Small laboratories break up cells, make emulsions and disperse powders a few millilitres at a time. They need a probe sonicator: a bench generator, a corded ultrasonic head with a metal probe, and a stand that holds the head over the sample.

The head must also work in the hand. Users set its strength and run it continuously, or only while a thumb or foot switch is held, for up to a minute at a time. They lift the head out of the stand and expect it back at the same height. Probes wear, so users change them with ordinary wrenches, and a new one must run without adjustment. Whatever touches the sample is wiped with 70% ethanol or autoclaved at 121 °C. The rest is splashed and wiped. Exposed metal must stay safe even if the cable is cut (IEC 61010-1).

Our stock adapter gives 24 V DC at 3.75 A through a 5.5 × 2.1 mm plug, with no earth. The stand's upright is 12.7 mm, to take the laboratory's own clamps. A vial for 24-400 caps is included.

We build laboratory instruments in small batches, with a machine shop and hand assembly. At most six pieces may need tooling of their own.

| Target | Limit |
|---|---|
| Yearly volume | 1,500 |
| Power into the head | 50 W or more |
| Frequency | above 18 kHz |
| Tip motion, peak to peak | 150 µm or more |
| Sample | 5 to 20 ml |
| Head with probe, less cable | 350 g; 40 mm across |
| Generator footprint, less plugs | 240 × 240 mm |
| Height in use, head raised | 600 mm |
| Sideways pull at the top of the raised head | 2.5 N without tipping |
| Tug on the head's cable | 50 N |
| Cost to make | €400 |

---

**What has to leave the hand**

The head carries a vibrating stack, a probe and a switch, and with its housing it comes to about 250 g. Putting the electronics in it as well fails at once: a 55 g transformer and a 44 g bare board bring it to 350 g before any other component. So the generator stays on the bench.

Generator and stand stay separate too. The stand's base is 149 × 203 mm and the generator 203 × 207 mm, so neither side by side nor in line do they fit in 240 × 240. Apart, spills also fall away from the vented case.

**A probe that reaches the vial's floor**

Sound runs along a thin titanium rod at about 5,070 m/s, so a half wave at 20 kHz is 5,070 / (2 × 20,000) = 127 mm. At 40 kHz it would be 63 mm, too short for a 95 mm vial. A second 20 kHz half wave would raise the head from 483 to 610 mm, over the height limit. One half wave at 20 kHz it is.

A plain rod has no gain. I step it: Ø12.7 × 44, Ø6.35 × 46 and Ø3.2 × 48 mm, 138 mm in all. Carrying the wave through the three lengths gives resonance at 20 kHz and a gain of about 8, so 22 µm at the joint becomes about 180 µm at the tip. A single step from 12.7 to 3.2 would put a 4:1 corner where the stress peaks; two steps make each corner 2:1, with radii of 3 and 1.5 mm.

The thin step's root sees 114 GPa × 24.8 /m × 90 µm × sin 1.19 = 236 MPa, alternating, or about 300 with the notch effect of its radius. Titanium grade 5 endures about 500. Stainless steel would see about 340 MPa even at the required 150 µm, against some 240 it endures.

The probe screws on by a 1/4-28 stud at a plane of greatest motion, where the alternating stress is least. Flats on probe and driver take two ordinary wrenches, 7/16 and 9/16 in.

**Squeezing the ceramic**

Two piezoceramic rings, 20 × 8.2 × 6 mm, sit between a 7075 aluminium driver and a stainless back mass. Rings of 25 mm would handle more power, but with the same margins around them the housing grows to 36.75 mm and measures 41 mm over the thumb button.

Ceramic breaks in tension, so a bolt presses the rings to 30 MPa: 30 × 261 mm² = 7.8 kN. That puts 390 MPa in the M6 bolt, little more than a third of what class 12.9 yields at. A PTFE sleeve keeps it off the live electrode and centres rings and electrodes.

The back mass is 19 mm long, and the driver widens in an 8 mm cone below its flange, to keep bending modes away from the drive. I estimate a gap of 1.5 kHz; an impedance sweep of the first stack must confirm it.

**Holding something that must not be held**

The stack can only be gripped near its still plane. A 2.5 mm flange there lies between two silicone O-rings of 2 mm cord. The retainer's collar bottoms on the housing, leaving each ring 1.6 mm, a 20% squeeze, however hard it is tightened. Flats on the driver, 20.4 mm apart in a 21.2 mm opening, stand clear in use and stop the stack after about 4° if a wrench turns it.

The housing is 6061 aluminium. In stainless steel the same tube would take the head to about 370 g.

**Several hundred volts in a hand-held tube**

I expect up to 700 V rms at the rings. A PTFE liner lies between the stack and the housing. With no earth in the adapter, the chassis, cable screen, cap, housing and stack are all bonded to the supply's 0 V. The cap is left bare so that its set screws carry that bond. An extra cable core must find ground in the head before the output will run, so a cut cable stops it.

**Driving whichever probe is fitted**

A fixed frequency would need trimming for every spare. The board must instead track the resonance and hold the amplitude that the knob sets; that circuit, interlock included, isn't in the model yet and must be designed. A rocker selects continuous running or the thumb or foot switch. At 80% efficiency, 55 W needs 69 W, or 2.9 A of the adapter's 3.75. The loss of about 14 W lasts a minute at most, so slots in the floor and rear plate replace a fan. How warm board and head get over repeated runs must be measured.

**Back at the same height**

A split clamp round the head would lose the height each time. Instead the head drops 54.5 mm into an unslit nylon cup and rests on its lip. A separate knob clamps the rod: 1 N m gives 1 / (0.2 × 6 mm) = 830 N, which holds about 250 N at a friction of 0.15, against 3.2 N hung.

Slackened, that knob lets the holder slide, and the tip would meet the vial's floor 22 mm down. A clamp collar on the rod catches the holder after 17 mm, with the tip 4.8 mm above the glass and still low enough for 5 ml. One hand should bear the holder all the same, to spare the head the drop.

The base is hollow cast iron, about 1.3 kg. With the head at its highest, the 2.0 kg stand tips at 19.9 N × 74.5 / 483 = 3.1 N. The same base in aluminium would tip at 1.8 N.

A tug on the cable at the head's height would tip the stand just as soon, while sliding it takes about 10 N at a friction of 0.5. So a releasable cable tie holds the cable to the rod 80 mm up. There tipping takes 19.9 N × 63 / 80 = 16 N, even over the 63 mm that are left with the head swung to one side. Much lower, a hard tug would pull the feet from under the stand, whose centre of mass is 86 mm up or more. Drawn to 20 N by hand, the tie presses the cable to the rod with about 35 N, which holds 14 N at a friction of 0.4. Its tab opens it when the head leaves the stand.

**A case around one sheet**

An aluminium chassis carries board, sockets and feet, and closes the case below. A moulded ABS bezel holds the controls on a 45° face, readable from above; an ABS shell slides on from behind. Both moulds open front to back. The sockets sit in the sheet-metal rear plate, behind an opening in the shell, so their pattern can change without touching a mould.

**Where the money goes**

Five pieces need tooling: bezel, shell, holder, base and the die-cut name strip. The cost aim settles the base: milled from a block, more than three quarters of the metal would be swarf, so it is sand cast, then faced, tapped and painted. Housing and retainer are turned from tube, sleeve and liner are sawn from tube, and the vial is formed from tube. Switches, potentiometer, connectors, gland, O-rings, ceramics, the rod's collar, the cable tie and fasteners are bought.

**Putting it together**

The stack is bolted up and its leads soldered. The liner drops into the housing, the stack enters from below, leads first, and the retainer follows. Thumb switch, cap and cable close the top. Sockets and board go onto the chassis, the bezel is screwed to it and wired, the board is adjusted, and the shell closes the case. The rod screws into the base; cable tie, collar and holder slide over it in turn, and the tie is closed on the cable last.

**Check against the brief**

- Power: to be tested; the adapter has margin.
- Frequency: the probe works out at 20 kHz; the complete stack is to be tested.
- Tip motion: about 180 µm if the joint moves 22; to be tested.
- Sample: the 40 ml vial holds it, 5 ml about 10 mm deep and 20 ml about 39; whether the thin tip treats all of 20 ml is to be tested.
- Head: met, about 250 g of 350 and 36.3 mm of 40 over the button.
- Footprint: met, 203 × 210 mm of 240 × 240 with screw heads.
- Height: met, 483 mm to the gland and about 500 of 600 over the cable's bend, with the holder still fully on the rod.
- Sideways pull: met by calculation, 3.1 N of the 2.5 N required over the base, but only about 2.6 N with the head swung round the rod to one side; a pull test must confirm it.
- Cable tug: the cap's four screws take 12.5 N each; the grip of the gland, of the plug's clamp and latch and of the cable tie is to be tested. With the head in the stand and the tie closed, a sideways tug slides the stand at about 10 N. On the loop above the tie, or with the tie open, a tug still tips the stand at about 3 N. That stays open: the cable must be guided close along the rod, and the buyer asked whether the 50 N covers the stand.
- Safety (IEC 61010-1, cable cut), splashes and autoclaving: to be tested. Only titanium and borosilicate glass touch the sample; both bear 70% ethanol and 121 °C.
- Fits: met by the 12.7 mm rod, the vial's 24-400 neck and the 5.5 × 2.1 mm jack.
- Tooling: met, five pieces of six.
- Cost: not costed; parts, labour and tooling at 1,500 a year must be priced against the €400. Tube stock, bought switches and the cast base serve it.

Trade-offs I accept: the thumb switch has only 1.8 mm of wall to thread into. The head is sealed against splashes only, and must never be immersed or autoclaved.

design.py (build123d, millimetres) builds the pieces and their assembly, and ends with product, the parts list, where each made piece names the folder of its shop programs. Its other words: bodies: what moves as one, the first standing still; joins: how the copies of a body hold; joints: a tree, each at 0 in the pose drawn; after: joints that move first; holds_by: the pair that keeps a setting, or hand, or load; loose: taken away before the rest moves; stops: copies that meet at the end of a range; followers: pushed along until they touch; springs: their two ends; cables: drawn only; order: each copy with the way it comes from, and how far; show: about six seconds of the product at work; comes_out: pulls right out; in_place: wound, tied or threaded where it sits; yearly: how many are made in a year; spec: the ratings, loads, sizes and flows of such a product. Part 1 of 2:

FILE: design.py
"""Probe sonicator, 55 W at 20 kHz: generator, converter with a stepped probe, and stand."""
from functools import cache
from math import cos, radians, sin, tan

from build123d import *


# Generator case. y runs back from the plinth; bezel and shell are drafted away from their seam.
CASE_W, CASE_D, CASE_TOP, CASE_LOW = 203, 182, 152, 2
WALL, DRAFT = 3, tan(radians(0.6))
EDGE_R, CROSS_R = 4.5, 5
SEAM = [(46, CASE_LOW), (67, 80), (114, CASE_TOP)]  # y, z of the arc on which the two meet
LAP, LAP_T, LAP_PLAY = 3, 1.4, 0.15  # the shell's tongue in the bezel
NOSE_Y, NOSE_SIDE_Y, CHIN_Z, CHIN_SIDE_Z, CHIN_SLOPE = -25, -17, 9, 16, 12
# On the sloping face: u across, v up the slope, h out of the sunk middle.
PANEL = Plane(origin=(0, 40.5, 88), x_dir=(1, 0, 0), z_dir=(0, -1, 1))
ARCH = [(95, -0.3), (-10, 6), (-105, -1)]  # v, h of the arched face
SUNK_W, SUNK_Z, SUNK_SIDE_Z, SUNK_R = 141, 37.5, 42, 4
WINDOW_W, WINDOW_L, WINDOW_DEEP, WINDOW_R = 121, 91, 3, 3
OVERLAY_T, OVERLAY_PLAY = 0.5, 0.4
STRIP_W, STRIP_L, STRIP_T, STRIP_V = 119, 13.5, 0.25, 75
TICKS, TICK_R, TICK_LONG, TICK_SHORT, TICK_W, TICK_DEEP, SWEEP = 21, 13.5, 6, 3, 0.4, 0.3, 300
ROCKER_U, ROCKER_W, ROCKER_L, ROCKER_PIVOT, ROCK = 44, 12.9, 19.8, -1, 24  # the cut-out of a 19 x 13 snap-in rocker in a 3 mm panel
OVERLAY_CUT = (ROCKER_W + 0.3, ROCKER_L + 0.9)  # clears the rockers' snap arms
POT_HOLE, POT_TAB_HOLE, POT_TAB_U = 10.2, 3.2, 11
KNOB_D, KNOB_H, KNOB_GAP, POINTER_W, POINTER_DEEP = 25.4, 19, 1, 1, 0.4
SHAFT_D, SHAFT_FLAT, KNOB_BORE_DEEP, KNOB_RECESS_D, KNOB_RECESS_DEEP, KNOB_SCREW_Z = 6.35, 2.4, 15, 20, 6, 10.5
BOSS_D, INSERT_D, INSERT_DEEP, M4_CLEAR = 10, 5.6, 8, 4.5  # seats for M4 heat-set inserts
LOW_BOSS_X, LOW_BOSS_Z, TOP_BOSS_X, TOP_BOSS_Y, TOP_BOSS_Z = 88, 28, 83, 108, 134
WELL_D, WELL_WALL, RIB_T = 9.5, 2.2, 1.6
HATCH_W, HATCH_H, HATCH_Z = 124, 80, 57  # opening for the sockets and the grille

# Chassis and board
SHEET, BEND_R, FLOOR_Z, FLOOR_W = 1.5, 1.5, 4, 193.5
FRONT_Y, FRONT_TOP, REAR_Y, REAR_TOP, REAR_W = 5, 35, CASE_D - WALL, 104, 156
REAR_SCREWS = [(x, z) for x in (-70, 70) for z in (22, 94)]
SOCKET_Z, DC_X, FOOT_X, SOCKET_X = 34, -40, -5, 38
DC_HOLE, FOOT_HOLE, SOCKET_HOLE, CLINCH_HOLE, STANDOFF_HOLE = 8.2, 6.2, 16.2, 5.4, 4.2
SOCKET_FLAT = 7.1  # the socket's D-hole keeps it from turning
VENT_W, VENT_L, VENT_PITCH, VENTS, GRILLE_Z, INLET_Y = 3, 30, 8, 13, 74, 34
FEET = [(x, y) for x in (-80, 80) for y in (24, 158)]
BOARD_W, BOARD_L, BOARD_T, BOARD_Y, STANDOFF_H, BOARD_HOLE = 150, 100, 1.6, 104, 8, 3.2
BOARD_HOLES = [(x, y) for x in (-70, 0, 70) for y in (-45, 45)]
# Headers: x and y of pin 1 on the board, and the pitch
HEADERS = {"J1": (-56, 43, 3.96), "J2": (-58, -43, 3.96), "J3": (9, -44, 2.5), "J4": (-20, 44, 2.5), "J5": (46, 38, 10)}
TERMINAL_H = 18  # the high-voltage wires enter J5 this far above the board
TRANSFORMER_AT, PIN_HOLE = (32, -10), 1.4
TRANSFORMER_PINS = [(5.08 * k, y) for k in range(7) for y in (0, 25.4) if (k, y) != (3, 0)]  # ETD29 coil former

# Stand. Its origin lies on the bench under the probe, and y points to the rod.
STAND = Location((252, 34, 0), -41)
BASE_W, BASE_FRONT, BASE_BACK, BASE_H, BASE_R, BASE_DRAFT = 149, -108, 95, 19, 5, 5
BASE_FOOT, BASE_ARCH, BASE_BOW, BASE_RAMP, BASE_EDGE = 27, 7, 2, 4, 1.5
BASE_WALL, BASE_PAD_D, CAST_STOCK = 5, 28, 1.5  # hollow underside
ROD_Y, ROD_D, ROD_TOP, COLLAR_D, COLLAR_H = 65, 12.7, 392, 14.5, 10
ROD_THREAD, ROD_THREAD_L, ROD_RELIEF_D, ROD_RELIEF_L = 10, 20, 7.7, 3
HOLDER_Z, HOLDER_H, SLEEVE_D, ROD_SLEEVE_D, HOLDER_DRAFT = 230, 57, 40, 20, 1
WEB_T, CUP_D, LIP_D, LIP_H, LEAD_IN = 4.4, 32, 26, 2.5, 1.5  # the converter drops into a cup
ROD_BORE, ROD_CORE, ROD_MOUTH = 13, 12.4, 15
CLAMP_BOSS_D, CLAMP_BOSS_X, CLAMP_INSERT_D, CLAMP_INSERT_L, M6_CLEAR = 16, -19, 8, 9.5, 6.6  # seat for an M6 heat-set insert
CLAMP_KNOB_D, CLAMP_KNOB_H, CLAMP_STUD, CLAMP_TIP = 35, 20, 15, 1.5
CATCH_D, CATCH_H, CATCH_DROP = 28.6, 10.3, 17  # the rod's collar catches the holder with the tip 4.8 above the vial's floor
TIE_Z, TIE_W, TIE_T = 80, 7.6, 1.3  # holds the cable low on the rod, so that a tug slides the stand
VIAL_D, VIAL_H, VIAL_WALL, SAMPLE_H = 28, 95, 1.2, 36
NECK_THREAD, NECK_D, NECK_BORE, NECK_H, NECK_THREAD_L, SHOULDER_H = 23.7, 21.5, 17.5, 10.2, 6.5, 6  # 24-400 neck

# Converter. z runs up from the face on which the probe seats.
JOINT_Z, CONVERTER_TURN, PROBE_TURN = 180, -38, 17
END_D, END_L, END_FLATS, END_FLAT_Z, STEM_D = 15.9, 22, 14.2, 8.5, 12  # flats for a 9/16 in wrench
HOUSING_D, HOUSING_TOP, CAP_SCREW_DOWN = 31.75, 148, 10.5
SEAT_Z = HOLDER_Z + LIP_H - JOINT_Z
BODY_D, BODY_Z, BODY_TOP, BODY_R, FLANGE_D, FLANGE_T = 23.5, 50, 68, 2, 27, 2.5
BODY_CONE, BODY_BEVEL = 8, 0.5  # the cone and a short back mass keep the stack's bending modes clear of the drive
COLLAR_T, RETAINER_L, RETAINER_THREAD, RETAINER_PITCH, RETAINER_BORE = 2, 5, 29, 0.75, 24.6
KEY_W, KEY_DEEP, LEDGE_T, HOUSING_BORE = 3, 1, 2.5, 26.2
CORD, CORD_GAP, MOUNT_BORE = 2, 1.6, 28.2  # squeezed 20 %, the O-rings spread to this bore and centre the stack
DRIVER_FLATS, LEDGE_FLATS, LEDGE_R = 20.4, 21.2, 2  # key the stack against the wrench, and stand clear at work
HOUSING_Z = SEAT_Z + COLLAR_T
FLANGE_Z = HOUSING_Z + RETAINER_L + CORD_GAP
LEDGE_Z = FLANGE_Z + FLANGE_T + CORD_GAP
LINER_Z, LINER_D, LINER_WALL, LINER_L = LEDGE_Z + LEDGE_T, 26, 0.5, 51
RING_D, RING_BORE, RING_T, SHIM, TAB_W, TAB_H, TAB_R, TAB_BEND = 20, 8.2, 6, 0.3, 3, 3.5, 11, 0.6
MASS_L, MASS_RECESS, BOLT_L, BOLT_TAP, BOLT_DRILL, SLEEVE_OD, SLEEVE_WALL, SLEEVE_L = 19, 2.5, 45, 14, 16, 8, 0.9, 14.5
MASS_Z = BODY_TOP + 2 * (RING_T + SHIM)
CAP_BORE, CAP_SEAT, CAP_CONE, CAP_PLAY, CAP_H = 27, 13, 1, 0.1, 18.5  # the cone stops the cap flush and leads its O-ring in
CAP_D, SPIGOT_D = CAP_BORE - CAP_PLAY, HOUSING_BORE - CAP_PLAY
CAP_GROOVE_D, CAP_GROOVE_W, EARTH_R, EARTH_DEEP = 23.8, 3.2, 9, 6
SEAL_BORE, SEAL_CORD, SEAL_DOWN, SEAL_W = 23.5, 1.5, 16, 2  # the cap's O-ring, squeezed 20 %
CAP_GROOVES = [(CAP_SCREW_DOWN, CAP_GROOVE_W), (SEAL_DOWN, SEAL_W)]  # middle and width: for the set screws, for the O-ring
GLAND_THREAD, CABLE_D = 12, 4.5
THUMB_Z, THUMB_TURN, THUMB_THREAD, THUMB_STROKE, SPOT_D, SPOT_DEEP = 123, 180, 8, 1.5, 12, 1  # on a spot face at the back
STUD_D, STUD_PITCH, STUD_L, STUD_RELIEF_D, STUD_RELIEF_L = 6.35, 0.907, 9.5, 5.2, 2  # 1/4-28 UNF
STUD_TAP, STUD_DRILL, STUD_DRILL_D, STUD_MOUTH = 12, 16, 5.5, 7  # its socket, countersunk so that no burr stands in the joint
STEPS = [(12.7, 44), (6.35, 46), (3.2, 48)]  # diameter and length: a half wave at 20 kHz, gain 8
STEP_R, PROBE_FLATS, PROBE_FLAT_Z, PROBE_FLAT_L = (3, 1.5), 11, 6, 10  # flats for a 7/16 in wrench
PROBE_L = sum(length for _, length in STEPS)
BREAK = 0.3

# Inside the bought switches. z runs out of the face on which each seats.
SWITCH_PLAY, TRUNNION_D, TRUNNION_SPAN, CHAMBER_W, CHAMBER_L, CHAMBER_Z = 0.1, 1.6, 12.4, 4.4, 15.4, -10
ROCKER_STEM_D, ROCKER_STEM_L, ROCKER_SEAT = 4, 6, 3  # from the pivot: the stem down, the spring's seat up
PLUNGER_D, PLUNGER_L, PLUNGER_R, PLUNGER_STROKE = 2.6, 4.5, 0.5, 1
BLADE_W, BLADE_L, BLADE_T, RIDGE_L, RIDGE_SLOPE, BLADE_TILT = 4, 15, 0.4, 5, 20, 4
FULCRUM_Z, FULCRUM_R, CONTACT_Y, CONTACT_D = -8.5, 0.3, 6.5, 2
BUTTON_D, BUTTON_Z, BUTTON_TOP, BUTTON_STEM_D, BRIDGE_D, BRIDGE_T, BRIDGE_Z = 6, 0.5, 5.5, 2, 4, 0.5, -5.5
THUMB_BORE, THUMB_SEAT_Z, THUMB_CLEAR, THUMB_LUG_Z = 4.4, -4.5, 0.3, -12
ROCKER_SPRING, THUMB_SPRING = (0.4, 2.6, 7.5, 9), (0.4, 4, 6.5, 4.5)  # wire, outside, free length, active coils
WIRE_G = 81500  # shear modulus of music wire, MPa
FLANK = radians(RIDGE_SLOPE + BLADE_TILT)
PLUNGER_REACH = PLUNGER_R + ((ROCKER_PIVOT - FULCRUM_Z) * cos(FLANK) - FULCRUM_R - BLADE_T - PLUNGER_R) / cos(FLANK + radians(ROCK / 2))  # pivot to tip, at rest

UP, DOWN = (Align.CENTER, Align.CENTER, Align.MIN), (Align.CENTER, Align.CENTER, Align.MAX)


def across(y):
    """The upright plane at y, drawn on in x and z; its normal points to the front."""
    return Plane.XZ.offset(-y)


def turned(*points):
    """A solid of revolution about z, from (diameter, z) corners."""
    with BuildPart() as part:
        with BuildSketch(Plane.XZ):
            Polygon(*[(d / 2, z) for d, z in points], align=None)
        revolve(axis=Axis.Z)
    return part.part


def rims(part, d, z):
    """The round edges of that diameter at that height."""
    return [e for e in part.edges().filter_by(GeomType.CIRCLE) if abs(e.radius - d / 2) < 1e-3 and abs(e.arc_center.Z - z) < 1e-3]


# ---------------------------------------------------------------- generator
def side_planes(way, inset):
    """The drafted sides of the bezel (way -1) or the shell (way 1)."""
    lean = (SEAM[2][0] - SEAM[0][0]) / (CASE_TOP - CASE_LOW)
    return [Plane(origin=(side * (CASE_W / 2 - inset), *SEAM[0]), z_dir=(side, way * DRAFT, -way * DRAFT * lean)) for side in (1, -1)]


def top_z(way, inset, y):
    return CASE_TOP - inset - way * DRAFT * (y - SEAM[2][0])


def low_z(way, inset, y):
    """The case is open below, so its room runs on downward."""
    return -60 if inset else CASE_LOW + way * DRAFT * (y - SEAM[0][0])


@cache
def hood(way, inset, back=CASE_D):
    """The drafted box with round upper edges."""
    with BuildPart() as part:
        with BuildSketch(Plane.YZ):
            Polygon(*[(y, low_z(way, inset, y)) for y in (0, back - inset)], *[(y, top_z(way, inset, y)) for y in (back - inset, 0)], align=None)
        extrude(amount=CASE_W, both=True)
        for plane in side_planes(way, inset):
            split(bisect_by=plane, keep=Keep.BOTTOM)
        roof = part.faces().sort_by(Axis.Z)[-1]
        fillet(roof.edges().sort_by(Axis.Y)[1:], EDGE_R - inset)
    return part.part


@cache
def behind_seam(shift=0):
    with BuildPart() as part:
        with BuildSketch(Plane.YZ), Locations((shift, 0)):
            with BuildLine(mode=Mode.PRIVATE) as line:
                ThreePointArc(*SEAM)
                Polyline(SEAM[2], (SEAM[2][0], 250), (300, 250), (300, -100), (SEAM[0][0], -100), SEAM[0])
            add(Face(line.wire()))
        extrude(amount=CASE_W, both=True)
    return part.part


@cache
def bezel_form(inset=0):
    """The bezel's outside, or with inset its room: arched face, bowed nose, chin and plinth."""
    half, back = CASE_W / 2, SEAM[2][0] + 10 + inset
    arch = [(p.Y, p.Z) for p in (PANEL.from_local_coords((0, v, h - inset)) for v, h in ARCH)]
    with BuildPart() as part:
        with BuildSketch(Plane.YZ):
            Polygon(*[(y, low_z(-1, inset, y)) for y in (-40, back)], *[(y, top_z(-1, inset, y)) for y in (back, -40)], align=None)
            with BuildLine():
                ThreePointArc(*arch)
                Polyline(arch[2], (-60, arch[2][1]), (-60, 170), (arch[0][0], 170), arch[0])
            make_face(mode=Mode.SUBTRACT)
        extrude(amount=half + 5, both=True)
        with BuildSketch():  # the nose, bowed in plan
            with BuildLine():
                bow = ThreePointArc((-half - 6, NOSE_SIDE_Y + 1 + inset), (0, NOSE_Y + inset), (half + 6, NOSE_SIDE_Y + 1 + inset))
                Polyline(bow @ 1, (half + 6, -60), (-half - 6, -60), bow @ 0)
            make_face()
        extrude(amount=CASE_TOP, both=True, mode=Mode.SUBTRACT)
        with BuildSketch(across(inset)):  # the chin, over the plinth
            with BuildLine():
                bow = ThreePointArc((-half - 6, CHIN_SIDE_Z + 1 + inset), (0, CHIN_Z + inset), (half + 6, CHIN_SIDE_Z + 1 + inset))
                Polyline(bow @ 1, (half + 6, -90), (-half - 6, -90), bow @ 0)
            make_face()
        extrude(amount=60, dir=(0, -cos(radians(CHIN_SLOPE)), sin(radians(CHIN_SLOPE))), mode=Mode.SUBTRACT)
        cross = [e for e in part.edges() if e.length > CASE_W and e.center().Z > CHIN_Z - 1 and e.center().Y < back - 1]
        root = min(cross, key=lambda e: e.center().Z)
        fillet([e for e in cross if e is not root], CROSS_R - inset)
        fillet(part.edges().sort_by_distance(root.center())[0], 1 + inset)
        for plane in side_planes(-1, inset):
            split(bisect_by=plane, keep=Keep.BOTTOM)
        sides = [part.faces().sort_by(Axis.X)[k] for k in (0, -1)]
        fillet([e for f in sides for e in f.edges() if e.center().Y < back - 1 and e.center().Z > low_z(-1, inset, -40) + 0.1], EDGE_R - inset)
    return part.part


@cache
def sunk_middle(inset=0):
    """The flat middle of the face; its walls are drafted along y."""
    with BuildPart() as part:
        for y, flare in ((-40, 3.2), (SEAM[2][0] + 6, -0.5)):
            half, drop = SUNK_W / 2 + inset + flare, inset + 2 * flare - 5
            with BuildSketch(across(y)) as outline:
                with BuildLine():
                    bow = ThreePointArc((-half, SUNK_SIDE_Z - drop), (0, SUNK_Z - drop), (half, SUNK_SIDE_Z - drop))
                    Polyline(bow @ 1, (half, 170), (-half, 170), bow @ 0)
                make_face()
                fillet(outline.vertices().sort_by(Axis.Y)[:2], SUNK_R + inset)
        loft(ruled=True)
        split(bisect_by=PANEL.offset(-inset))
    return part.part


@cache
def window(inset=0):
    """The pocket for the overlay; its lower wall lies along the mould's pull."""
    with BuildPart() as part:
        for rise in (0, WINDOW_DEEP + 1):
            ramp = 1.15 * rise + 0.4 * inset
            with BuildSketch(PANEL.offset(rise - WINDOW_DEEP - inset)), Locations((0, 0.3 * inset - ramp / 2)):
                RectangleRounded(WINDOW_W + 2 * inset + 0.2 * rise, WINDOW_L + 1.4 * inset + ramp, WINDOW_R + inset)
        loft(ruled=True)
    return part.part


WINDOW_FLOOR = PANEL.offset(-WINDOW_DEEP)
PANEL_T = WALL - OVERLAY_T  # with the overlay, as thick as the rockers snap into
BOSSES = [(s * x, y, z) for x, y, z in ((LOW_BOSS_X, FRONT_Y, LOW_BOSS_Z), (TOP_BOSS_X, TOP_BOSS_Y, TOP_BOSS_Z)) for s in (-1, 1)]


@cache
def bezel_skin():
    return bezel_form() - sunk_middle() - window()


@cache
def bezel_room():
    return bezel_form(WALL) - sunk_middle(WALL) - window(PANEL_T)


@cache
def make_bezel(drilled=True):
    with BuildPart() as bosses:  # cored down to the wall
        for x, y, z in BOSSES:
            for d, length, taper, mode in ((BOSS_D, 35, -0.6, Mode.ADD), (M4_CLEAR + 0.3, 35, 0.5, Mode.SUBTRACT), (INSERT_D, INSERT_DEEP, 0, Mode.SUBTRACT)):
                with BuildSketch(across(y)), Locations((x, z)):
                    Circle(d / 2)
                extrude(amount=length, taper=taper, mode=mode)
        add(bezel_form(WALL / 2), mode=Mode.INTERSECT)
    with BuildPart() as part:
        add(bezel_skin())
        add(bezel_room(), mode=Mode.SUBTRACT)
        add(behind_seam(), mode=Mode.SUBTRACT)
        add(hood(-1, WALL - LAP_T - LAP_PLAY) & behind_seam(-LAP - LAP_PLAY), mode=Mode.SUBTRACT)
        add(bosses.part)
        with BuildSketch(WINDOW_FLOOR):
            with Locations((-ROCKER_U, 0), (ROCKER_U, 0)):
                Rectangle(ROCKER_W, ROCKER_L)
            if drilled:
                Circle(POT_HOLE / 2)
                with Locations((POT_TAB_U, 0)):
                    Circle(POT_TAB_HOLE / 2)
        extrude(amount=-PANEL_T, mode=Mode.SUBTRACT)
    return part.part


@cache
def shell_skin():
    """The shell's outside, less the wells for the two upper screws."""
    with BuildPart() as part:
        add(hood(1, 0))
        fillet(part.faces().sort_by(Axis.Y)[-1].edges().sort_by(Axis.Z)[1:], WALL)
        with BuildSketch(across(TOP_BOSS_Y + WALL)), Locations((-TOP_BOSS_X, TOP_BOSS_Z), (TOP_BOSS_X, TOP_BOSS_Z)):
            Circle(WELL_D / 2)
        extrude(amount=CASE_D - TOP_BOSS_Y, dir=(0, 1, 0), taper=-0.6, mode=Mode.SUBTRACT)
    return part.part


@cache
def shell_room():
    with BuildPart() as wells:
        for x in (-TOP_BOSS_X, TOP_BOSS_X):
            with BuildSketch(across(TOP_BOSS_Y)), Locations((x, TOP_BOSS_Z)):
                Circle(WELL_D / 2 + WELL_WALL)
            extrude(amount=CASE_D - TOP_BOSS_Y, dir=(0, 1, 0), taper=-0.6)
            with BuildSketch(Plane.XY.offset(TOP_BOSS_Z)), Locations((x, (TOP_BOSS_Y + CASE_D) / 2 + 1)):
                Trapezoid(RIB_T + 1.2, CASE_D - TOP_BOSS_Y - 2, 89.45, rotation=180)
            extrude(amount=CASE_TOP - TOP_BOSS_Z)
    return hood(1, WALL) - wells.part


@cache
def make_shell():
    with BuildPart() as part:
        add(shell_skin())
        add(behind_seam(), mode=Mode.INTERSECT)
        add(hood(-1, WALL - LAP_T) & hood(1, 0) & (behind_seam(-LAP) - behind_seam(1)))  # the tongue
        add(shell_room(), mode=Mode.SUBTRACT)
        with BuildSketch(across(CASE_D)):
            with Locations((0, HATCH_Z)):
                RectangleRounded(HATCH_W, HATCH_H, 4)
            with Locations(*REAR_SCREWS):
                Circle(M4_CLEAR / 2)
        extrude(amount=WALL, mode=Mode.SUBTRACT)
        with BuildSketch(across(TOP_BOSS_Y + WALL)), Locations((-TOP_BOSS_X, TOP_BOSS_Z), (TOP_BOSS_X, TOP_BOSS_Z)):
            Circle(M4_CLEAR / 2)
        extrude(amount=WALL, mode=Mode.SUBTRACT)
    return part.part


REAR_HOLES = [(DC_X, SOCKET_Z, DC_HOLE), (FOOT_X, SOCKET_Z, FOOT_HOLE), *[(x, z, CLINCH_HOLE) for x, z in REAR_SCREWS]]
REAR_NOTCH = 5  # the floor's corners stop this far short of the rear plate


def make_chassis():
    """Floor, front flange and rear plate in one sheet"""
    with BuildPart() as part:
        with BuildSketch(Plane.YZ) as section:
            for inset, mode in ((0, Mode.ADD), (SHEET, Mode.SUBTRACT)):
                with Locations(((FRONT_Y + REAR_Y) / 2, FLOOR_Z + inset)):
                    RectangleRounded(REAR_Y - FRONT_Y - 2 * inset, 2 * REAR_TOP, BEND_R + SHEET - inset, align=(Align.CENTER, Align.MIN), mode=mode)
            Polygon((0, 0), (REAR_Y, 0), (REAR_Y, REAR_TOP), (BOARD_Y, REAR_TOP), (BOARD_Y, FRONT_TOP), (0, FRONT_TOP), align=None, mode=Mode.INTERSECT)
        extrude(amount=FLOOR_W / 2, both=True)
        with Locations(*[(s * (REAR_W + FLOOR_W) / 4, REAR_Y, 0) for s in (-1, 1)]):
            Box((FLOOR_W - REAR_W) / 2, 2 * REAR_NOTCH, REAR_TOP, align=UP, mode=Mode.SUBTRACT)
        with BuildSketch(across(REAR_Y)):
            with Locations((SOCKET_X, SOCKET_Z)):
                Circle(SOCKET_HOLE / 2)
            split(bisect_by=Plane.YZ.offset(SOCKET_X - SOCKET_FLAT))
            for x, z, d in REAR_HOLES:
                with Locations((x, z)):
                    Circle(d / 2)
            with Locations((0, GRILLE_Z)), GridLocations(VENT_PITCH, 0, VENTS, 1):
                SlotOverall(VENT_L, VENT_W, rotation=90)
        with BuildSketch(across(FRONT_Y + SHEET)), Locations((-LOW_BOSS_X, LOW_BOSS_Z), (LOW_BOSS_X, LOW_BOSS_Z)):
            Circle(M4_CLEAR / 2)
        with BuildSketch(Plane.XY.offset(FLOOR_Z)):
            with Locations((0, BOARD_Y)), Locations(*BOARD_HOLES):
                Circle(STANDOFF_HOLE / 2)
            with Locations((0, INLET_Y)), GridLocations(VENT_PITCH, 0, VENTS, 1):
                SlotOverall(VENT_L, VENT_W, rotation=90)
        extrude(amount=SHEET, mode=Mode.SUBTRACT)
    return part.part


def make_board():
    with BuildPart() as part:
        with BuildSketch():
            Rectangle(BOARD_W, BOARD_L)
            with Locations(*BOARD_HOLES):
                Circle(BOARD_HOLE / 2, mode=Mode.SUBTRACT)
            with Locations(TRANSFORMER_AT), Locations(*TRANSFORMER_PINS):
                Circle(PIN_HOLE / 2, mode=Mode.SUBTRACT)
        extrude(amount=BOARD_T)
    return part.part


DIAL = [(90 + SWEEP / 2 - k * SWEEP / (TICKS - 1), TICK_SHORT if k % 2 else TICK_LONG) for k in range(TICKS)]  # angle, length


def make_overlay():
    with BuildPart() as part:
        with BuildSketch():
            RectangleRounded(WINDOW_W - 2 * OVERLAY_PLAY, WINDOW_L - 2 * OVERLAY_PLAY, WINDOW_R)
            Circle(POT_HOLE / 2, mode=Mode.SUBTRACT)
            with Locations((-ROCKER_U, 0), (ROCKER_U, 0)):
                Rectangle(*OVERLAY_CUT, mode=Mode.SUBTRACT)
        extrude(amount=OVERLAY_T)
        with BuildSketch(Plane.XY.offset(OVERLAY_T)):
            for angle, length in DIAL:
                with PolarLocations(TICK_R + length / 2, 1, angle):
                    Rectangle(length, TICK_W)
        extrude(amount=-TICK_DEEP, mode=Mode.SUBTRACT)
    return part.part


def make_name_strip():
    with BuildPart() as part:
        with BuildSketch():
            RectangleRounded(STRIP_W, STRIP_L, 0.5)
        extrude(amount=STRIP_T)
    return part.part


KNOB_BORE = 6.4


def make_knob():
    """The pointer lies along +x, and the set screw opposite."""
    with BuildPart() as part:
        Cylinder(KNOB_D / 2, KNOB_H, align=UP)
        chamfer(part.edges().filter_by(GeomType.CIRCLE), 0.5)
        Cylinder(KNOB_RECESS_D / 2, KNOB_RECESS_DEEP, align=UP, mode=Mode.SUBTRACT)
        Cylinder(KNOB_BORE / 2, KNOB_BORE_DEEP, align=UP, mode=Mode.SUBTRACT)
        with BuildSketch(Plane.YZ), Locations((0, KNOB_SCREW_Z)):
            Circle(4 / 2)
        extrude(amount=-KNOB_D, mode=Mode.SUBTRACT)
        with BuildSketch(Plane.XY.offset(KNOB_H)):
            SlotCenterPoint((KNOB_D / 2, 0), (0, 0), POINTER_W)
        extrude(amount=-POINTER_DEEP, mode=Mode.SUBTRACT)
        with Locations((KNOB_D / 2, 0, 0)):
            Box(2 * POINTER_DEEP, POINTER_W, KNOB_H, align=UP, mode=Mode.SUBTRACT)
    return part.part


# ---------------------------------------------------------------- converter and probe
def flats(width, z, length):
    """What two wrench flats take off a round bar."""
    with BuildPart() as part, Locations((0, 0, z)), GridLocations(width + 5, 0, 2, 1):
        Box(5, 20, length, align=UP)
    return part.part


DRIVER_FLAT_Z = LEDGE_Z - 0.6


def make_front_driver():
    stem_z = END_L + (END_D - STEM_D) / 2
    with BuildPart() as part:
        add(turned((0, 0), (END_D, 0), (END_D, END_L), (STEM_D, stem_z), (STEM_D, BODY_Z), (BODY_D, BODY_Z + BODY_CONE), (BODY_D, FLANGE_Z), (FLANGE_D, FLANGE_Z),
                   (FLANGE_D, FLANGE_Z + FLANGE_T), (BODY_D, FLANGE_Z + FLANGE_T), (BODY_D, BODY_TOP - BODY_BEVEL), (RING_D, BODY_TOP), (0, BODY_TOP)))
        fillet(rims(part, STEM_D, BODY_Z) + rims(part, STEM_D, stem_z), BODY_R)
        chamfer(rims(part, END_D, 0), BREAK)
        add(flats(END_FLATS, END_FLAT_Z, END_L), mode=Mode.SUBTRACT)
        add(flats(DRIVER_FLATS, DRIVER_FLAT_Z, BODY_TOP), mode=Mode.SUBTRACT)
        add(tapped(STUD_D, STUD_DRILL_D, STUD_TAP, STUD_DRILL), rotation=(180, 0, 0), mode=Mode.SUBTRACT)
        chamfer(rims(part, STUD_D, 0), (STUD_MOUTH - STUD_D) / 2)
        with Locations((0, 0, BODY_TOP)):
            add(tapped(6, 5, BOLT_TAP, BOLT_DRILL), mode=Mode.SUBTRACT)
    return part.part


def tapped(thread, drill, thread_deep, drill_deep):
    """A blind tapped hole, down from z = 0."""
    return turned((0, 0), (thread, 0), (thread, -thread_deep), (drill, -thread_deep), (drill, -drill_deep), (0, -drill_deep - 0.18 * drill))


def make_probe():
    """The joint face lies at z = 0, the stud above it."""
    (d1, l1), (d2, l2), (d3, _) = STEPS
    with BuildPart() as part:
        add(turned((0, STUD_L), (STUD_D, STUD_L), (STUD_D, STUD_RELIEF_L), (STUD_RELIEF_D, STUD_RELIEF_L), (STUD_RELIEF_D, 0), (d1, 0), (d1, -l1),
                   (d2, -l1), (d2, -l1 - l2), (d3, -l1 - l2), (d3, -PROBE_L), (0, -PROBE_L)))
        fillet(rims(part, d2, -l1), STEP_R[0])
        fillet(rims(part, d3, -l1 - l2), STEP_R[1])
        chamfer(rims(part, STUD_D, STUD_L), 0.8)
        add(flats(PROBE_FLATS, -PROBE_FLAT_Z - PROBE_FLAT_L, PROBE_FLAT_L), mode=Mode.SUBTRACT)
    return part.part


HOUSING_THREAD_L = RETAINER_L + 1.5
CAP_SCREW_Z = HOUSING_TOP - CAP_SCREW_DOWN


def make_housing():
    """Its threads are left bare, so that the set screws bond it to the cap."""
    with BuildPart() as part:
        add(turned((RETAINER_THREAD, HOUSING_Z), (HOUSING_D, HOUSING_Z), (HOUSING_D, HOUSING_TOP), (CAP_BORE, HOUSING_TOP), (CAP_BORE, HOUSING_TOP - CAP_SEAT),
                   (HOUSING_BORE, HOUSING_TOP - CAP_SEAT - CAP_CONE), (HOUSING_BORE, LINER_Z), (0, LINER_Z), (0, LEDGE_Z), (MOUNT_BORE, LEDGE_Z),
                   (MOUNT_BORE, HOUSING_Z + HOUSING_THREAD_L), (RETAINER_THREAD, HOUSING_Z + HOUSING_THREAD_L)))
        chamfer(rims(part, HOUSING_D, HOUSING_TOP) + rims(part, HOUSING_D, HOUSING_Z), BREAK)
        with BuildSketch(Plane.XY.offset(LEDGE_Z)) as opening:  # the tabs and their leads pass its round ends
            Circle(RETAINER_BORE / 2)
            Rectangle(LEDGE_FLATS, HOUSING_D, mode=Mode.INTERSECT)
            fillet(opening.vertices(), LEDGE_R)
        extrude(amount=LEDGE_T, mode=Mode.SUBTRACT)
        for turn, z, d, start in [*[(90 * k, CAP_SCREW_Z, 3, 0) for k in range(4)], (THUMB_TURN, THUMB_Z, THUMB_THREAD, 0), (THUMB_TURN, THUMB_Z, SPOT_D, HOUSING_D / 2 - SPOT_DEEP)]:
            with BuildSketch(Plane.YZ.rotated((0, 0, turn)).offset(start)), Locations((0, z)):
                Circle(d / 2)
            extrude(amount=HOUSING_D, mode=Mode.SUBTRACT)
    return part.part


RETAINER_RELIEF_D, RETAINER_RELIEF_L = 27.8, 1.2


def make_retainer():
    """Its collar seats on the housing's end at z = 0 and so sets the O-rings' squeeze; the notches take a key"""
    with BuildPart() as part:
        add(turned((RETAINER_BORE, -COLLAR_T), (HOUSING_D, -COLLAR_T), (HOUSING_D, 0), (RETAINER_RELIEF_D, 0), (RETAINER_RELIEF_D, RETAINER_RELIEF_L),
                   (RETAINER_THREAD, RETAINER_RELIEF_L), (RETAINER_THREAD, RETAINER_L), (RETAINER_BORE, RETAINER_L)))
        chamfer(rims(part, HOUSING_D, -COLLAR_T) + rims(part, RETAINER_THREAD, RETAINER_L), BREAK)
        with Locations((0, 0, -COLLAR_T)):
            Box(HOUSING_D + 2, KEY_W, KEY_DEEP, align=UP, mode=Mode.SUBTRACT)
    return part.part


CAP_CONE_DOWN = CAP_SEAT + CAP_CONE * CAP_PLAY / (CAP_BORE - HOUSING_BORE)


def make_cap():
    """Flush in the housing, and not anodised: it carries the ground from its tag to the set screws."""
    with BuildPart() as part:
        add(turned((GLAND_THREAD, 0), (CAP_D, 0), (CAP_D, -CAP_CONE_DOWN), (SPIGOT_D, -CAP_CONE_DOWN - CAP_CONE), (SPIGOT_D, -CAP_H), (GLAND_THREAD, -CAP_H)))
        chamfer(rims(part, CAP_D, 0) + rims(part, SPIGOT_D, -CAP_H), BREAK)
        for down, width in CAP_GROOVES:
            with Locations((0, 0, -down - width / 2)):
                add(ring(HOUSING_D, CAP_GROOVE_D, width), mode=Mode.SUBTRACT)
        with Locations((EARTH_R, 0, -CAP_H)):
            add(tapped(3, 2.5, EARTH_DEEP, EARTH_DEEP + 2), rotation=(180, 0, 0), mode=Mode.SUBTRACT)
    return part.part


def make_back_mass():
    """Its length tunes the converter to 20 kHz; the recess takes the sleeve's end"""
    with BuildPart() as part:
        Cylinder(RING_D / 2, MASS_L, align=UP)
        chamfer(part.edges().filter_by(GeomType.CIRCLE), BREAK)
        Hole(M6_CLEAR / 2)
        Cylinder(RING_BORE / 2, MASS_RECESS, align=UP, mode=Mode.SUBTRACT)
    return part.part


def make_electrode():
    """A shim ring with a solder tab"""
    with BuildPart() as part:
        with BuildSketch(Plane.XZ):
            for inset, mode in ((0, Mode.ADD), (SHIM, Mode.SUBTRACT)):
                with Locations((0, inset)):
                    RectangleRounded(2 * (TAB_R - inset), 4 * TAB_H, TAB_BEND + SHIM - inset, align=(Align.CENTER, Align.MIN), mode=mode)
            Rectangle(TAB_R, TAB_H, align=Align.MIN, mode=Mode.INTERSECT)
        extrude(amount=TAB_W / 2, both=True)
        Cylinder(RING_D / 2, SHIM, align=UP)
        Hole(RING_BORE / 2)
    return part.part


def ring(outside, bore, height):
    with BuildPart() as part:
        Cylinder(outside / 2, height, align=UP)
        Hole(bore / 2)
    return part.part


def make_sleeve():
    """Keeps the bolt off the live electrode, and centres both rings and both electrodes"""
    return ring(SLEEVE_OD, SLEEVE_OD - 2 * SLEEVE_WALL, SLEEVE_L)


def make_liner():
    """Insulates the housing from the stack and its leads; it stands between the ledge and the thumb switch"""
    return ring(LINER_D, LINER_D - 2 * LINER_WALL, LINER_L)


# ---------------------------------------------------------------- stand
BASE_L, BASE_MID = BASE_BACK - BASE_FRONT, (BASE_BACK + BASE_FRONT) / 2
ROD_Z = BASE_H + COLLAR_H


def base_block():
    with BuildPart() as part:
        with BuildSketch(), Locations((0, BASE_MID)):
            RectangleRounded(BASE_W, BASE_L, BASE_R)
        extrude(amount=BASE_H, taper=BASE_DRAFT)
        fillet(part.edges().group_by(Axis.Z)[-1], BASE_EDGE)
    return part.part


def make_base(machined=True):
    with BuildPart() as hollow:  # with a pad under the rod
        with BuildSketch() as cells:
            with Locations((0, BASE_MID)):
                Rectangle(BASE_W - 2 * BASE_WALL - 1, BASE_L - 2 * BASE_WALL - 1)
            fillet(cells.vertices(), BASE_WALL)
        extrude(amount=BASE_H - BASE_WALL, taper=BASE_DRAFT)
        fillet(hollow.edges().group_by(Axis.Z)[-1], 3)
        with Locations((0, ROD_Y, BASE_ARCH)):
            Cone(BASE_PAD_D / 2 - 1, BASE_PAD_D / 2 + 1, BASE_H - BASE_ARCH, align=UP, mode=Mode.SUBTRACT)
        fillet([e for e in hollow.edges().group_by(Axis.Z)[-1] if e.geom_type == GeomType.CIRCLE and e.is_closed], 3)
    with BuildPart() as part:
        add(base_block())
        for plane, span, bow in ((across(BASE_BACK + 1), BASE_W, 0), (Plane.YZ.shift_origin((0, BASE_MID, 0)).offset(-BASE_W), BASE_L, BASE_BOW)):  # the arches between the feet
            foot, crown = span / 2 - BASE_FOOT, span / 2 - BASE_FOOT - BASE_RAMP
            with BuildSketch(plane) as arch:
                with BuildLine():
                    legs = Polyline((-crown, BASE_ARCH), (-foot, 0), (-foot, -1), (foot, -1), (foot, 0), (crown, BASE_ARCH), close=not bow)
                    if bow:
                        ThreePointArc(legs @ 0, (0, BASE_ARCH + bow), legs @ 1)
                make_face()
                fillet(arch.vertices().group_by(Axis.Y)[-1], 4)
            extrude(amount=2 * BASE_W, mode=Mode.SUBTRACT)
        add(hollow.part, mode=Mode.SUBTRACT)
        with BuildSketch(Plane.XY.offset(BASE_H)), Locations((0, ROD_Y)):
            Circle(COLLAR_D / 2 + 0.3)
        extrude(amount=COLLAR_H + (0 if machined else CAST_STOCK), taper=1.5)
        fillet(rims(part, COLLAR_D + 0.6, BASE_H), 2)
        if machined:
            with Locations((0, ROD_Y, ROD_Z)):
                Hole(ROD_THREAD / 2)
    return part.part


def make_rod():
    """Its shoulder lies at z = 0."""
    with BuildPart() as part:
        add(turned((0, -ROD_THREAD_L), (ROD_THREAD, -ROD_THREAD_L), (ROD_THREAD, -ROD_RELIEF_L), (ROD_RELIEF_D, -ROD_RELIEF_L), (ROD_RELIEF_D, 0), (ROD_D, 0),
                   (ROD_D, ROD_TOP - ROD_Z), (0, ROD_TOP - ROD_Z)))
        chamfer(rims(part, ROD_THREAD, -ROD_THREAD_L), 1)
        chamfer(rims(part, ROD_D, ROD_TOP - ROD_Z), 0.5)
    return part.part


@cache
def holder_body():
    """Two sleeves and the web between them, solid, narrowing downward."""
    lean, low = HOLDER_H * tan(radians(HOLDER_DRAFT)), WEB_T / 2 - HOLDER_H * DRAFT
    with BuildPart() as part:
        for y, d in ((0, SLEEVE_D), (ROD_Y, ROD_SLEEVE_D)):
            with Locations((0, y)):
                Cone(d / 2 - lean, d / 2, HOLDER_H, align=UP)
        with BuildSketch(Plane.XZ):
            Polygon((-low, 0), (low, 0), (WEB_T / 2, HOLDER_H), (-WEB_T / 2, HOLDER_H), align=None)
        extrude(amount=-ROD_Y)
        fillet([e for e in part.edges() if e.length > HOLDER_H and e.geom_type not in (GeomType.CIRCLE, GeomType.LINE)], 2)
    return part.part


def drafted(y, d, floor):
    """A bore as it is moulded, d across at the top."""
    return Pos(0, y) * turned((0, floor), (d - 2 * (HOLDER_H - floor) * DRAFT, floor), (d, HOLDER_H), (0, HOLDER_H))


def rod_mouth():
    """The lead-in under the rod's bore."""
    return Pos(0, ROD_Y) * Cone(ROD_MOUTH / 2, ROD_MOUTH / 2 - 2, 2, align=UP)


CLAMP_AXIS = Plane.YZ.shift_origin((0, ROD_Y, HOLDER_H / 2))


def make_holder(bored=True):
    """The converter rests on the cup's lip; the knob's screw clamps the rod alone."""
    with BuildPart() as part:
        add(holder_body())
        with BuildSketch(CLAMP_AXIS.offset(CLAMP_BOSS_X)):
            Circle(CLAMP_BOSS_D / 2)
        extrude(amount=-CLAMP_BOSS_X, taper=-1)
        for y, d, core, floor in ((0, CUP_D, CUP_D, LIP_H), (ROD_Y, ROD_BORE, ROD_CORE, 0)):
            add(drafted(y, core, floor), mode=Mode.SUBTRACT)
            if bored:
                with Locations((0, y, floor)):
                    Cylinder(d / 2, HOLDER_H, align=UP, mode=Mode.SUBTRACT)
        with Locations((0, 0, HOLDER_H)):
            Cone(CUP_D / 2 - LEAD_IN, CUP_D / 2 + LEAD_IN, 2 * LEAD_IN / tan(radians(30)), align=DOWN, mode=Mode.SUBTRACT)
        add(rod_mouth(), mode=Mode.SUBTRACT)
        Cylinder(LIP_D / 2, LIP_H, align=UP, mode=Mode.SUBTRACT)
        for d, deep in ((M6_CLEAR, -CLAMP_BOSS_X), (CLAMP_INSERT_D, CLAMP_INSERT_L)):
            with BuildSketch(CLAMP_AXIS.offset(CLAMP_BOSS_X)):
                Circle(d / 2)
            extrude(amount=deep, mode=Mode.SUBTRACT)
    return part.part


NECK_Z = VIAL_H - NECK_H
VIAL_OUTER = [(0, 0, 0), (VIAL_D / 2, 0, 2.5), (VIAL_D / 2, NECK_Z - SHOULDER_H, 5), (NECK_D / 2, NECK_Z - 1.5, 2), (NECK_D / 2, VIAL_H - 1 - NECK_THREAD_L, 0),
              (NECK_THREAD / 2, VIAL_H - NECK_THREAD_L, 0), (NECK_THREAD / 2, VIAL_H - 1, 0), (NECK_D / 2, VIAL_H, 0), (0, VIAL_H, 0)]  # r, z, corner radius
VIAL_INNER = [(0, VIAL_WALL, 0), (VIAL_D / 2 - VIAL_WALL, VIAL_WALL, 1.3), (VIAL_D / 2 - VIAL_WALL, NECK_Z - SHOULDER_H - 0.5, 4), (NECK_BORE / 2, NECK_Z - 1.5, 3),
              (NECK_BORE / 2, VIAL_H + 1, 0), (0, VIAL_H + 1, 0)]


def blown(profile):
    with BuildPart() as part:
        with BuildSketch(Plane.XZ) as section:
            Polygon(*[(r, z) for r, z, _ in profile], align=None)
            for r, z, radius in profile:
                if radius:
                    fillet(section.vertices().sort_by_distance((r, z, 0))[0], radius)
        revolve(axis=Axis.Z)
    return part.part


def make_vial():
    """40 ml, with a 24-400 screw neck."""
    return blown(VIAL_OUTER) - blown(VIAL_INNER)


def make_sample():
    """18 ml of liquid, less the room that the tip takes."""
    with BuildPart() as part:
        Cylinder(VIAL_D / 2, SAMPLE_H, align=UP)
        add(blown(VIAL_INNER), mode=Mode.INTERSECT)
        with Locations((0, 0, JOINT_Z - PROBE_L - BASE_H - 0.2)):
            Cylinder(STEPS[2][0] / 2 + 0.2, SAMPLE_H, align=UP, mode=Mode.SUBTRACT)
    return part.part


# ---------------------------------------------------------------- bought parts
def hexagon(flats_across, z, height, bore=0):
    with BuildPart() as part:
        with BuildSketch(Plane.XY.offset(z)):
            RegularPolygon(flats_across / 2, 6, major_radius=False)
            if bore:
                Circle(bore / 2, mode=Mode.SUBTRACT)
        extrude(amount=height)
    return part.part


def pan_screw(d, length, head_d, head_h):
    with BuildPart() as part:
        add(turned((0, -length), (d, -length), (d, 0), (head_d, 0), (head_d, 0.45 * head_h), (0.6 * head_d, head_h), (0, head_h)))
        with Locations((0, 0, head_h)), PolarLocations(0, 2, 0, 180):
            Box(d, d / 5, head_h / 2, align=DOWN, mode=Mode.SUBTRACT)
    return part.part


def set_screw(d, length):
    return turned((0, 0), (d, 0), (d, 0.12 * d - length), (0.76 * d, -length), (0, -length)) - hexagon(d / 2, -0.4 * length, length)


def heat_set(d, hole, length):
    """As set: its knurl, 0.7 larger than the hole, has melted into the boss"""
    return turned((d, 0), (hole, 0), (hole, -length), (d, -length))


def make_centre_bolt():
    return turned((0, -BOLT_L), (6, -BOLT_L), (6, 0), (10, 0), (10, 6), (0, 6)) - hexagon(5, 2.7, 4)


def lugs(places, z, length, width=2.5):
    """Solder lugs that hang from z."""
    with BuildPart() as part, Locations(*[(x, y, z) for x, y in places]):
        Box(width, 0.6, length, align=DOWN)
    return part.part


ROCKER_LUGS, POT_LUGS, JACK_LUGS = [(0, -7), (0, 0), (0, 7)], [(-6, -6), (0, -6), (6, -6)], [(0, -2), (0, 2)]
SOCKET_LUGS = [(-5, 0), (5, 0), (-1, 5), (-1, -5), (-1, 0)]  # return, live, thumb switch, screen, interlock
THUMB_LUGS = [(0, -1.5), (0, 1.5)]
RIDGE_Z = FULCRUM_R / cos(radians(RIDGE_SLOPE))
BLADE_ARM_Z = RIDGE_Z - RIDGE_L / 2 * tan(radians(RIDGE_SLOPE))

def make_rocker_body():
    with BuildPart() as part:
        Box(15, 21, 2, align=UP)
        chamfer(part.edges().group_by(Axis.Z)[-1], 0.7)
        Box(12.7, 19, 11, align=DOWN)
        with BuildSketch(Plane.YZ):  # the two snap arms
            Polygon((0, 0), (0, -9), (9.5, -9), (10.25, -WALL - 0.1), (9.85, -WALL - 0.1), (9.85, 0), align=None)
            mirror(about=Plane.YZ)
        extrude(amount=3, both=True)
        with Locations((0, 0, ROCKER_PIVOT)):
            Box(10.4, 16.6, 4, align=UP, mode=Mode.SUBTRACT)
            Box(CHAMBER_W, CHAMBER_L, ROCKER_PIVOT - CHAMBER_Z, align=DOWN, mode=Mode.SUBTRACT)
            Cylinder((TRUNNION_D + SWITCH_PLAY) / 2, ROCKER_W, rotation=(0, 90, 0), mode=Mode.SUBTRACT)
        with BuildSketch(Plane.YZ):  # the middle lug ends in the blade's fulcrum
            SlotCenterPoint((0, (FULCRUM_Z + CHAMBER_Z) / 2), (0, FULCRUM_Z), 2 * FULCRUM_R)
        extrude(amount=CHAMBER_W / 2, both=True)
        for side in (-1, 1):  # the first lug's contact, and a dead rest for the off side
            with Locations(Pos(0, 0, FULCRUM_Z) * Rot(-side * BLADE_TILT, 0, 0) * Pos(0, side * CONTACT_Y, BLADE_ARM_Z)):
                Cylinder(CONTACT_D / 2, 1, align=DOWN)
        add(lugs(ROCKER_LUGS, -11, 6, 4.8))
    return part.part


def make_rocker():
    """Level, about its pivot; either half of its underside is a stop."""
    rise = 7.8 * tan(radians(ROCK / 2))
    with BuildPart() as part:
        with BuildSketch(Plane.YZ):
            with BuildLine():
                Polyline((-7.2, 4.9), (-7.8, rise), (0, 0), (7.8, rise), (7.2, 4.9))
                ThreePointArc((7.2, 4.9), (0, 4.1), (-7.2, 4.9))
            make_face()
        extrude(amount=5, both=True)
        Cylinder(TRUNNION_D / 2, TRUNNION_SPAN, rotation=(0, 90, 0))  # trunnions in the body's walls bear the spring
        with Locations((0, 0, -ROCKER_STEM_L)):  # a hollow stem guides spring and plunger
            Cylinder(ROCKER_STEM_D / 2, ROCKER_STEM_L + ROCKER_SEAT, align=UP)
            Cylinder((PLUNGER_D + SWITCH_PLAY) / 2, ROCKER_STEM_L + ROCKER_SEAT, align=UP, mode=Mode.SUBTRACT)
    return part.part


def make_plunger():
    """The spring bears at z = 0; the greased nose rides over the blade's ridge"""
    r, apex = PLUNGER_D / 2, PLUNGER_R - PLUNGER_L - PLUNGER_R / sin(radians(45))
    with BuildPart() as part:
        with BuildSketch(Plane.XZ) as section:
            Polygon((-r, 0), (-r, apex + r), (0, apex), (r, apex + r), (r, 0), align=None)
            fillet(section.vertices().sort_by(Axis.Y)[0], PLUNGER_R)
            split(bisect_by=Plane.YZ)
        revolve(axis=Axis.Z)
    return part.part


def make_blade():
    """Level, about its fulcrum: a see-saw contact that tips to the side on which the plunger stands"""
    with BuildPart() as part:
        with BuildSketch(Plane.YZ):
            with BuildLine() as underside:
                Polyline((-BLADE_L / 2, BLADE_ARM_Z), (-RIDGE_L / 2, BLADE_ARM_Z), (0, RIDGE_Z), (RIDGE_L / 2, BLADE_ARM_Z), (BLADE_L / 2, BLADE_ARM_Z))
                fillet(underside.vertices().sort_by(Axis.Y)[-1], FULCRUM_R)
                fillet(underside.vertices().group_by(Axis.Y)[0].sort_by(Axis.X)[1:3], FULCRUM_R + BLADE_T)
                offset(amount=BLADE_T, side=Side.LEFT)
            make_face()
        extrude(amount=BLADE_W / 2, both=True)
    return part.part


def coil_spring(sizes, fitted):
    wire, outside, *_ = sizes
    return ring(outside, outside - 2 * wire, fitted)


def make_pot():
    """z = 0 bears on the back of the panel; the tab keeps it from turning."""
    with BuildPart() as part:
        Cylinder(13, 12, align=DOWN)
        add(ring(10, SHAFT_D + 0.05, 9))
        with Locations((POT_TAB_U, 0)):
            Cylinder(1.5, 2, align=UP)
        add(lugs(POT_LUGS, -12, 5))
    return part.part


def make_pot_shaft():
    with BuildPart() as part:
        Cylinder(SHAFT_D / 2, WALL + KNOB_GAP + KNOB_BORE_DEEP - 0.5, align=UP)
        with Locations((-SHAFT_FLAT - 1, 0, 10)):
            Box(2, SHAFT_D, KNOB_H, align=UP, mode=Mode.SUBTRACT)
    return part.part


def panel_jack(thread, head_d, length, bore):
    return turned((0, -length), (thread - 1.5, -length), (thread - 1.5, -8), (thread, -8), (thread, 0), (head_d, 0), (head_d, 2), (bore, 2), (bore, -7), (0, -7))


def make_dc_jack():
    return panel_jack(8, 10, 9, 5.6) + Pos(0, 0, -7) * Cylinder(1, 8, align=UP) + lugs(JACK_LUGS, -9, 4)


def make_foot_jack():
    return panel_jack(6, 8, 14, 3.6) + lugs([(0, -1.5), (0, 1.5)], -14, 4, 2)


def make_socket():
    with BuildPart() as part:
        add(turned((0, -14), (16, -14), (16, 0), (20, 0), (20, 2), (12.1, 2), (12.1, -8), (0, -8)))
        with Locations((0, 6, -8)):  # keyway
            Box(2.2, 2, 10, align=UP, mode=Mode.SUBTRACT)
        with Locations((0.1 - SOCKET_FLAT - 1, 0)):  # flat
            Box(2, 16, 14, align=DOWN, mode=Mode.SUBTRACT)
        add(lugs(SOCKET_LUGS, -14, 4, 2))
    return part.part


def make_transformer():
    """ETD29 core on a lying coil former; the origin is pin 1."""
    with BuildPart() as part:
        with Locations((15.24, 12.7)):
            Box(35, 30, 6, align=UP)
        with Locations((15.24, 12.7, 14)):
            Box(30, 32, 9.5)
            Cylinder(10.5, 19, rotation=(90, 0, 0))
        with Locations(*TRANSFORMER_PINS):
            Cylinder(0.5, 3, align=DOWN)
    return part.part


PLUG_L = 40


def make_plug():
    """It latches in the socket until its sleeve is pulled."""
    with BuildPart() as part:
        add(turned((0, -8), (12, -8), (12, 2), (17, 2), (17, 24), (10, 28), (8, PLUG_L), (0, PLUG_L)))
        with Locations((0, 5.8, -8)):  # key
            Box(2, 2, 10, align=UP)
    return part.part


GLAND_H = 50


def make_gland():
    """M12 gland with a spiral bend guard."""
    with BuildPart() as part:
        add(turned((0, -8), (GLAND_THREAD, -8), (GLAND_THREAD, 13), (13.6, 13), (13, 20), (0, 20)))
        add(hexagon(15, 0, 5.5))
        add(hexagon(15, 8, 5.5))
        with BuildLine() as coil:
            Helix(4.7, 28.2, 4.6, center=(0, 0, 18.5), cone_angle=-1.8)
        with BuildSketch(Plane.XZ), Locations((4.6, 18.5)):
            Polygon((-1.4, -1.2), (1.6, -0.5), (1.6, 0.5), (-1.4, 1.2), align=None)
        sweep(path=coil.line, is_frenet=True)
        with Locations((0, 0, GLAND_H)):
            Cylinder(5.5, 5, align=DOWN)
        Hole(CABLE_D / 2)
    return part.part


def make_thumb_switch():
    """The spring stands on a web; under it the two lugs end in contacts"""
    guide, floor, contact_z = BUTTON_D + SWITCH_PLAY, BUTTON_Z - THUMB_STROKE - THUMB_CLEAR, BRIDGE_Z - BRIDGE_T - THUMB_STROKE
    with BuildPart() as part:
        add(turned((0, -9), (THUMB_THREAD, -9), (THUMB_THREAD, 0), (10, 0), (10, 2.5), (guide, 2.5), (guide, floor), (THUMB_BORE, floor), (THUMB_BORE, THUMB_SEAT_Z), (0, THUMB_SEAT_Z)))
        with Locations((0, 0, BRIDGE_Z)):
            Cylinder((BUTTON_STEM_D + SWITCH_PLAY) / 2, THUMB_SEAT_Z - BRIDGE_Z, align=UP, mode=Mode.SUBTRACT)
            Cylinder(THUMB_BORE / 2, BRIDGE_Z - contact_z + THUMB_CLEAR, align=DOWN, mode=Mode.SUBTRACT)
        add(lugs(THUMB_LUGS, contact_z, contact_z - THUMB_LUG_Z, 1.5))
    return part.part


def make_thumb_button():
    """The contact bridge on its stem rests under the web, and is pressed onto both contacts"""
    with BuildPart() as part:
        add(turned((0, BRIDGE_Z), (BUTTON_STEM_D, BRIDGE_Z), (BUTTON_STEM_D, BUTTON_Z), (BUTTON_D, BUTTON_Z), (BUTTON_D, BUTTON_TOP), (0, BUTTON_TOP)))
        chamfer(rims(part, BUTTON_D, BUTTON_TOP), 0.5)
        with Locations((0, 0, BRIDGE_Z)):
            Cylinder(BRIDGE_D / 2, BRIDGE_T, align=DOWN)
    return part.part


def make_solder_tag():
    with BuildPart() as part:
        with BuildSketch():
            SlotCenterPoint((0, 3), (0, 6), 3)
            Circle(2.8)
            Circle(1.6, mode=Mode.SUBTRACT)
        extrude(amount=0.5)
    return part.part


def make_rod_collar():
    """Its screw closes the slit"""
    with BuildPart() as part:
        add(ring(CATCH_D, ROD_D, CATCH_H))
        with Locations((CATCH_D / 2, 0, 0)):
            Box(CATCH_D, 1.5, CATCH_H, align=UP, mode=Mode.SUBTRACT)
        with Locations((10.4, 0, CATCH_H / 2)):
            Cylinder(2, 8, rotation=(90, 0, 0))
        with Locations((10.4, 10, CATCH_H / 2)):
            Cylinder(3.5, 10, rotation=(90, 0, 0), mode=Mode.SUBTRACT)
    return part.part


TIE_CABLE = (ROD_D + CABLE_D) / 2  # from the rod's axis to the cable's


def make_cable_tie():
    """Closed round the rod and the cable at its -x side; a tab on its head opens it by hand"""
    lean = (ROD_D - CABLE_D) / (ROD_D + CABLE_D)
    rise = (1 - lean ** 2) ** 0.5
    with BuildPart() as part:
        with BuildSketch():
            for grow, mode in ((TIE_T, Mode.ADD), (0, Mode.SUBTRACT)):
                big, small = ROD_D / 2 + grow, CABLE_D / 2 + grow
                a, b = (-lean * big, rise * big), (-TIE_CABLE - lean * small, rise * small)
                with BuildLine():
                    Line(a, b)
                    ThreePointArc(b, (-TIE_CABLE - small, 0), (b[0], -b[1]))
                    Line((b[0], -b[1]), (a[0], -a[1]))
                    ThreePointArc((a[0], -a[1]), (big, 0), a)
                make_face(mode=mode)
        extrude(amount=TIE_W)
        with Locations((ROD_D / 2 + 0.5, 0, 0)):
            Box(6, 9, TIE_W, align=(Align.MIN, Align.CENTER, Align.MIN))
    return part.part
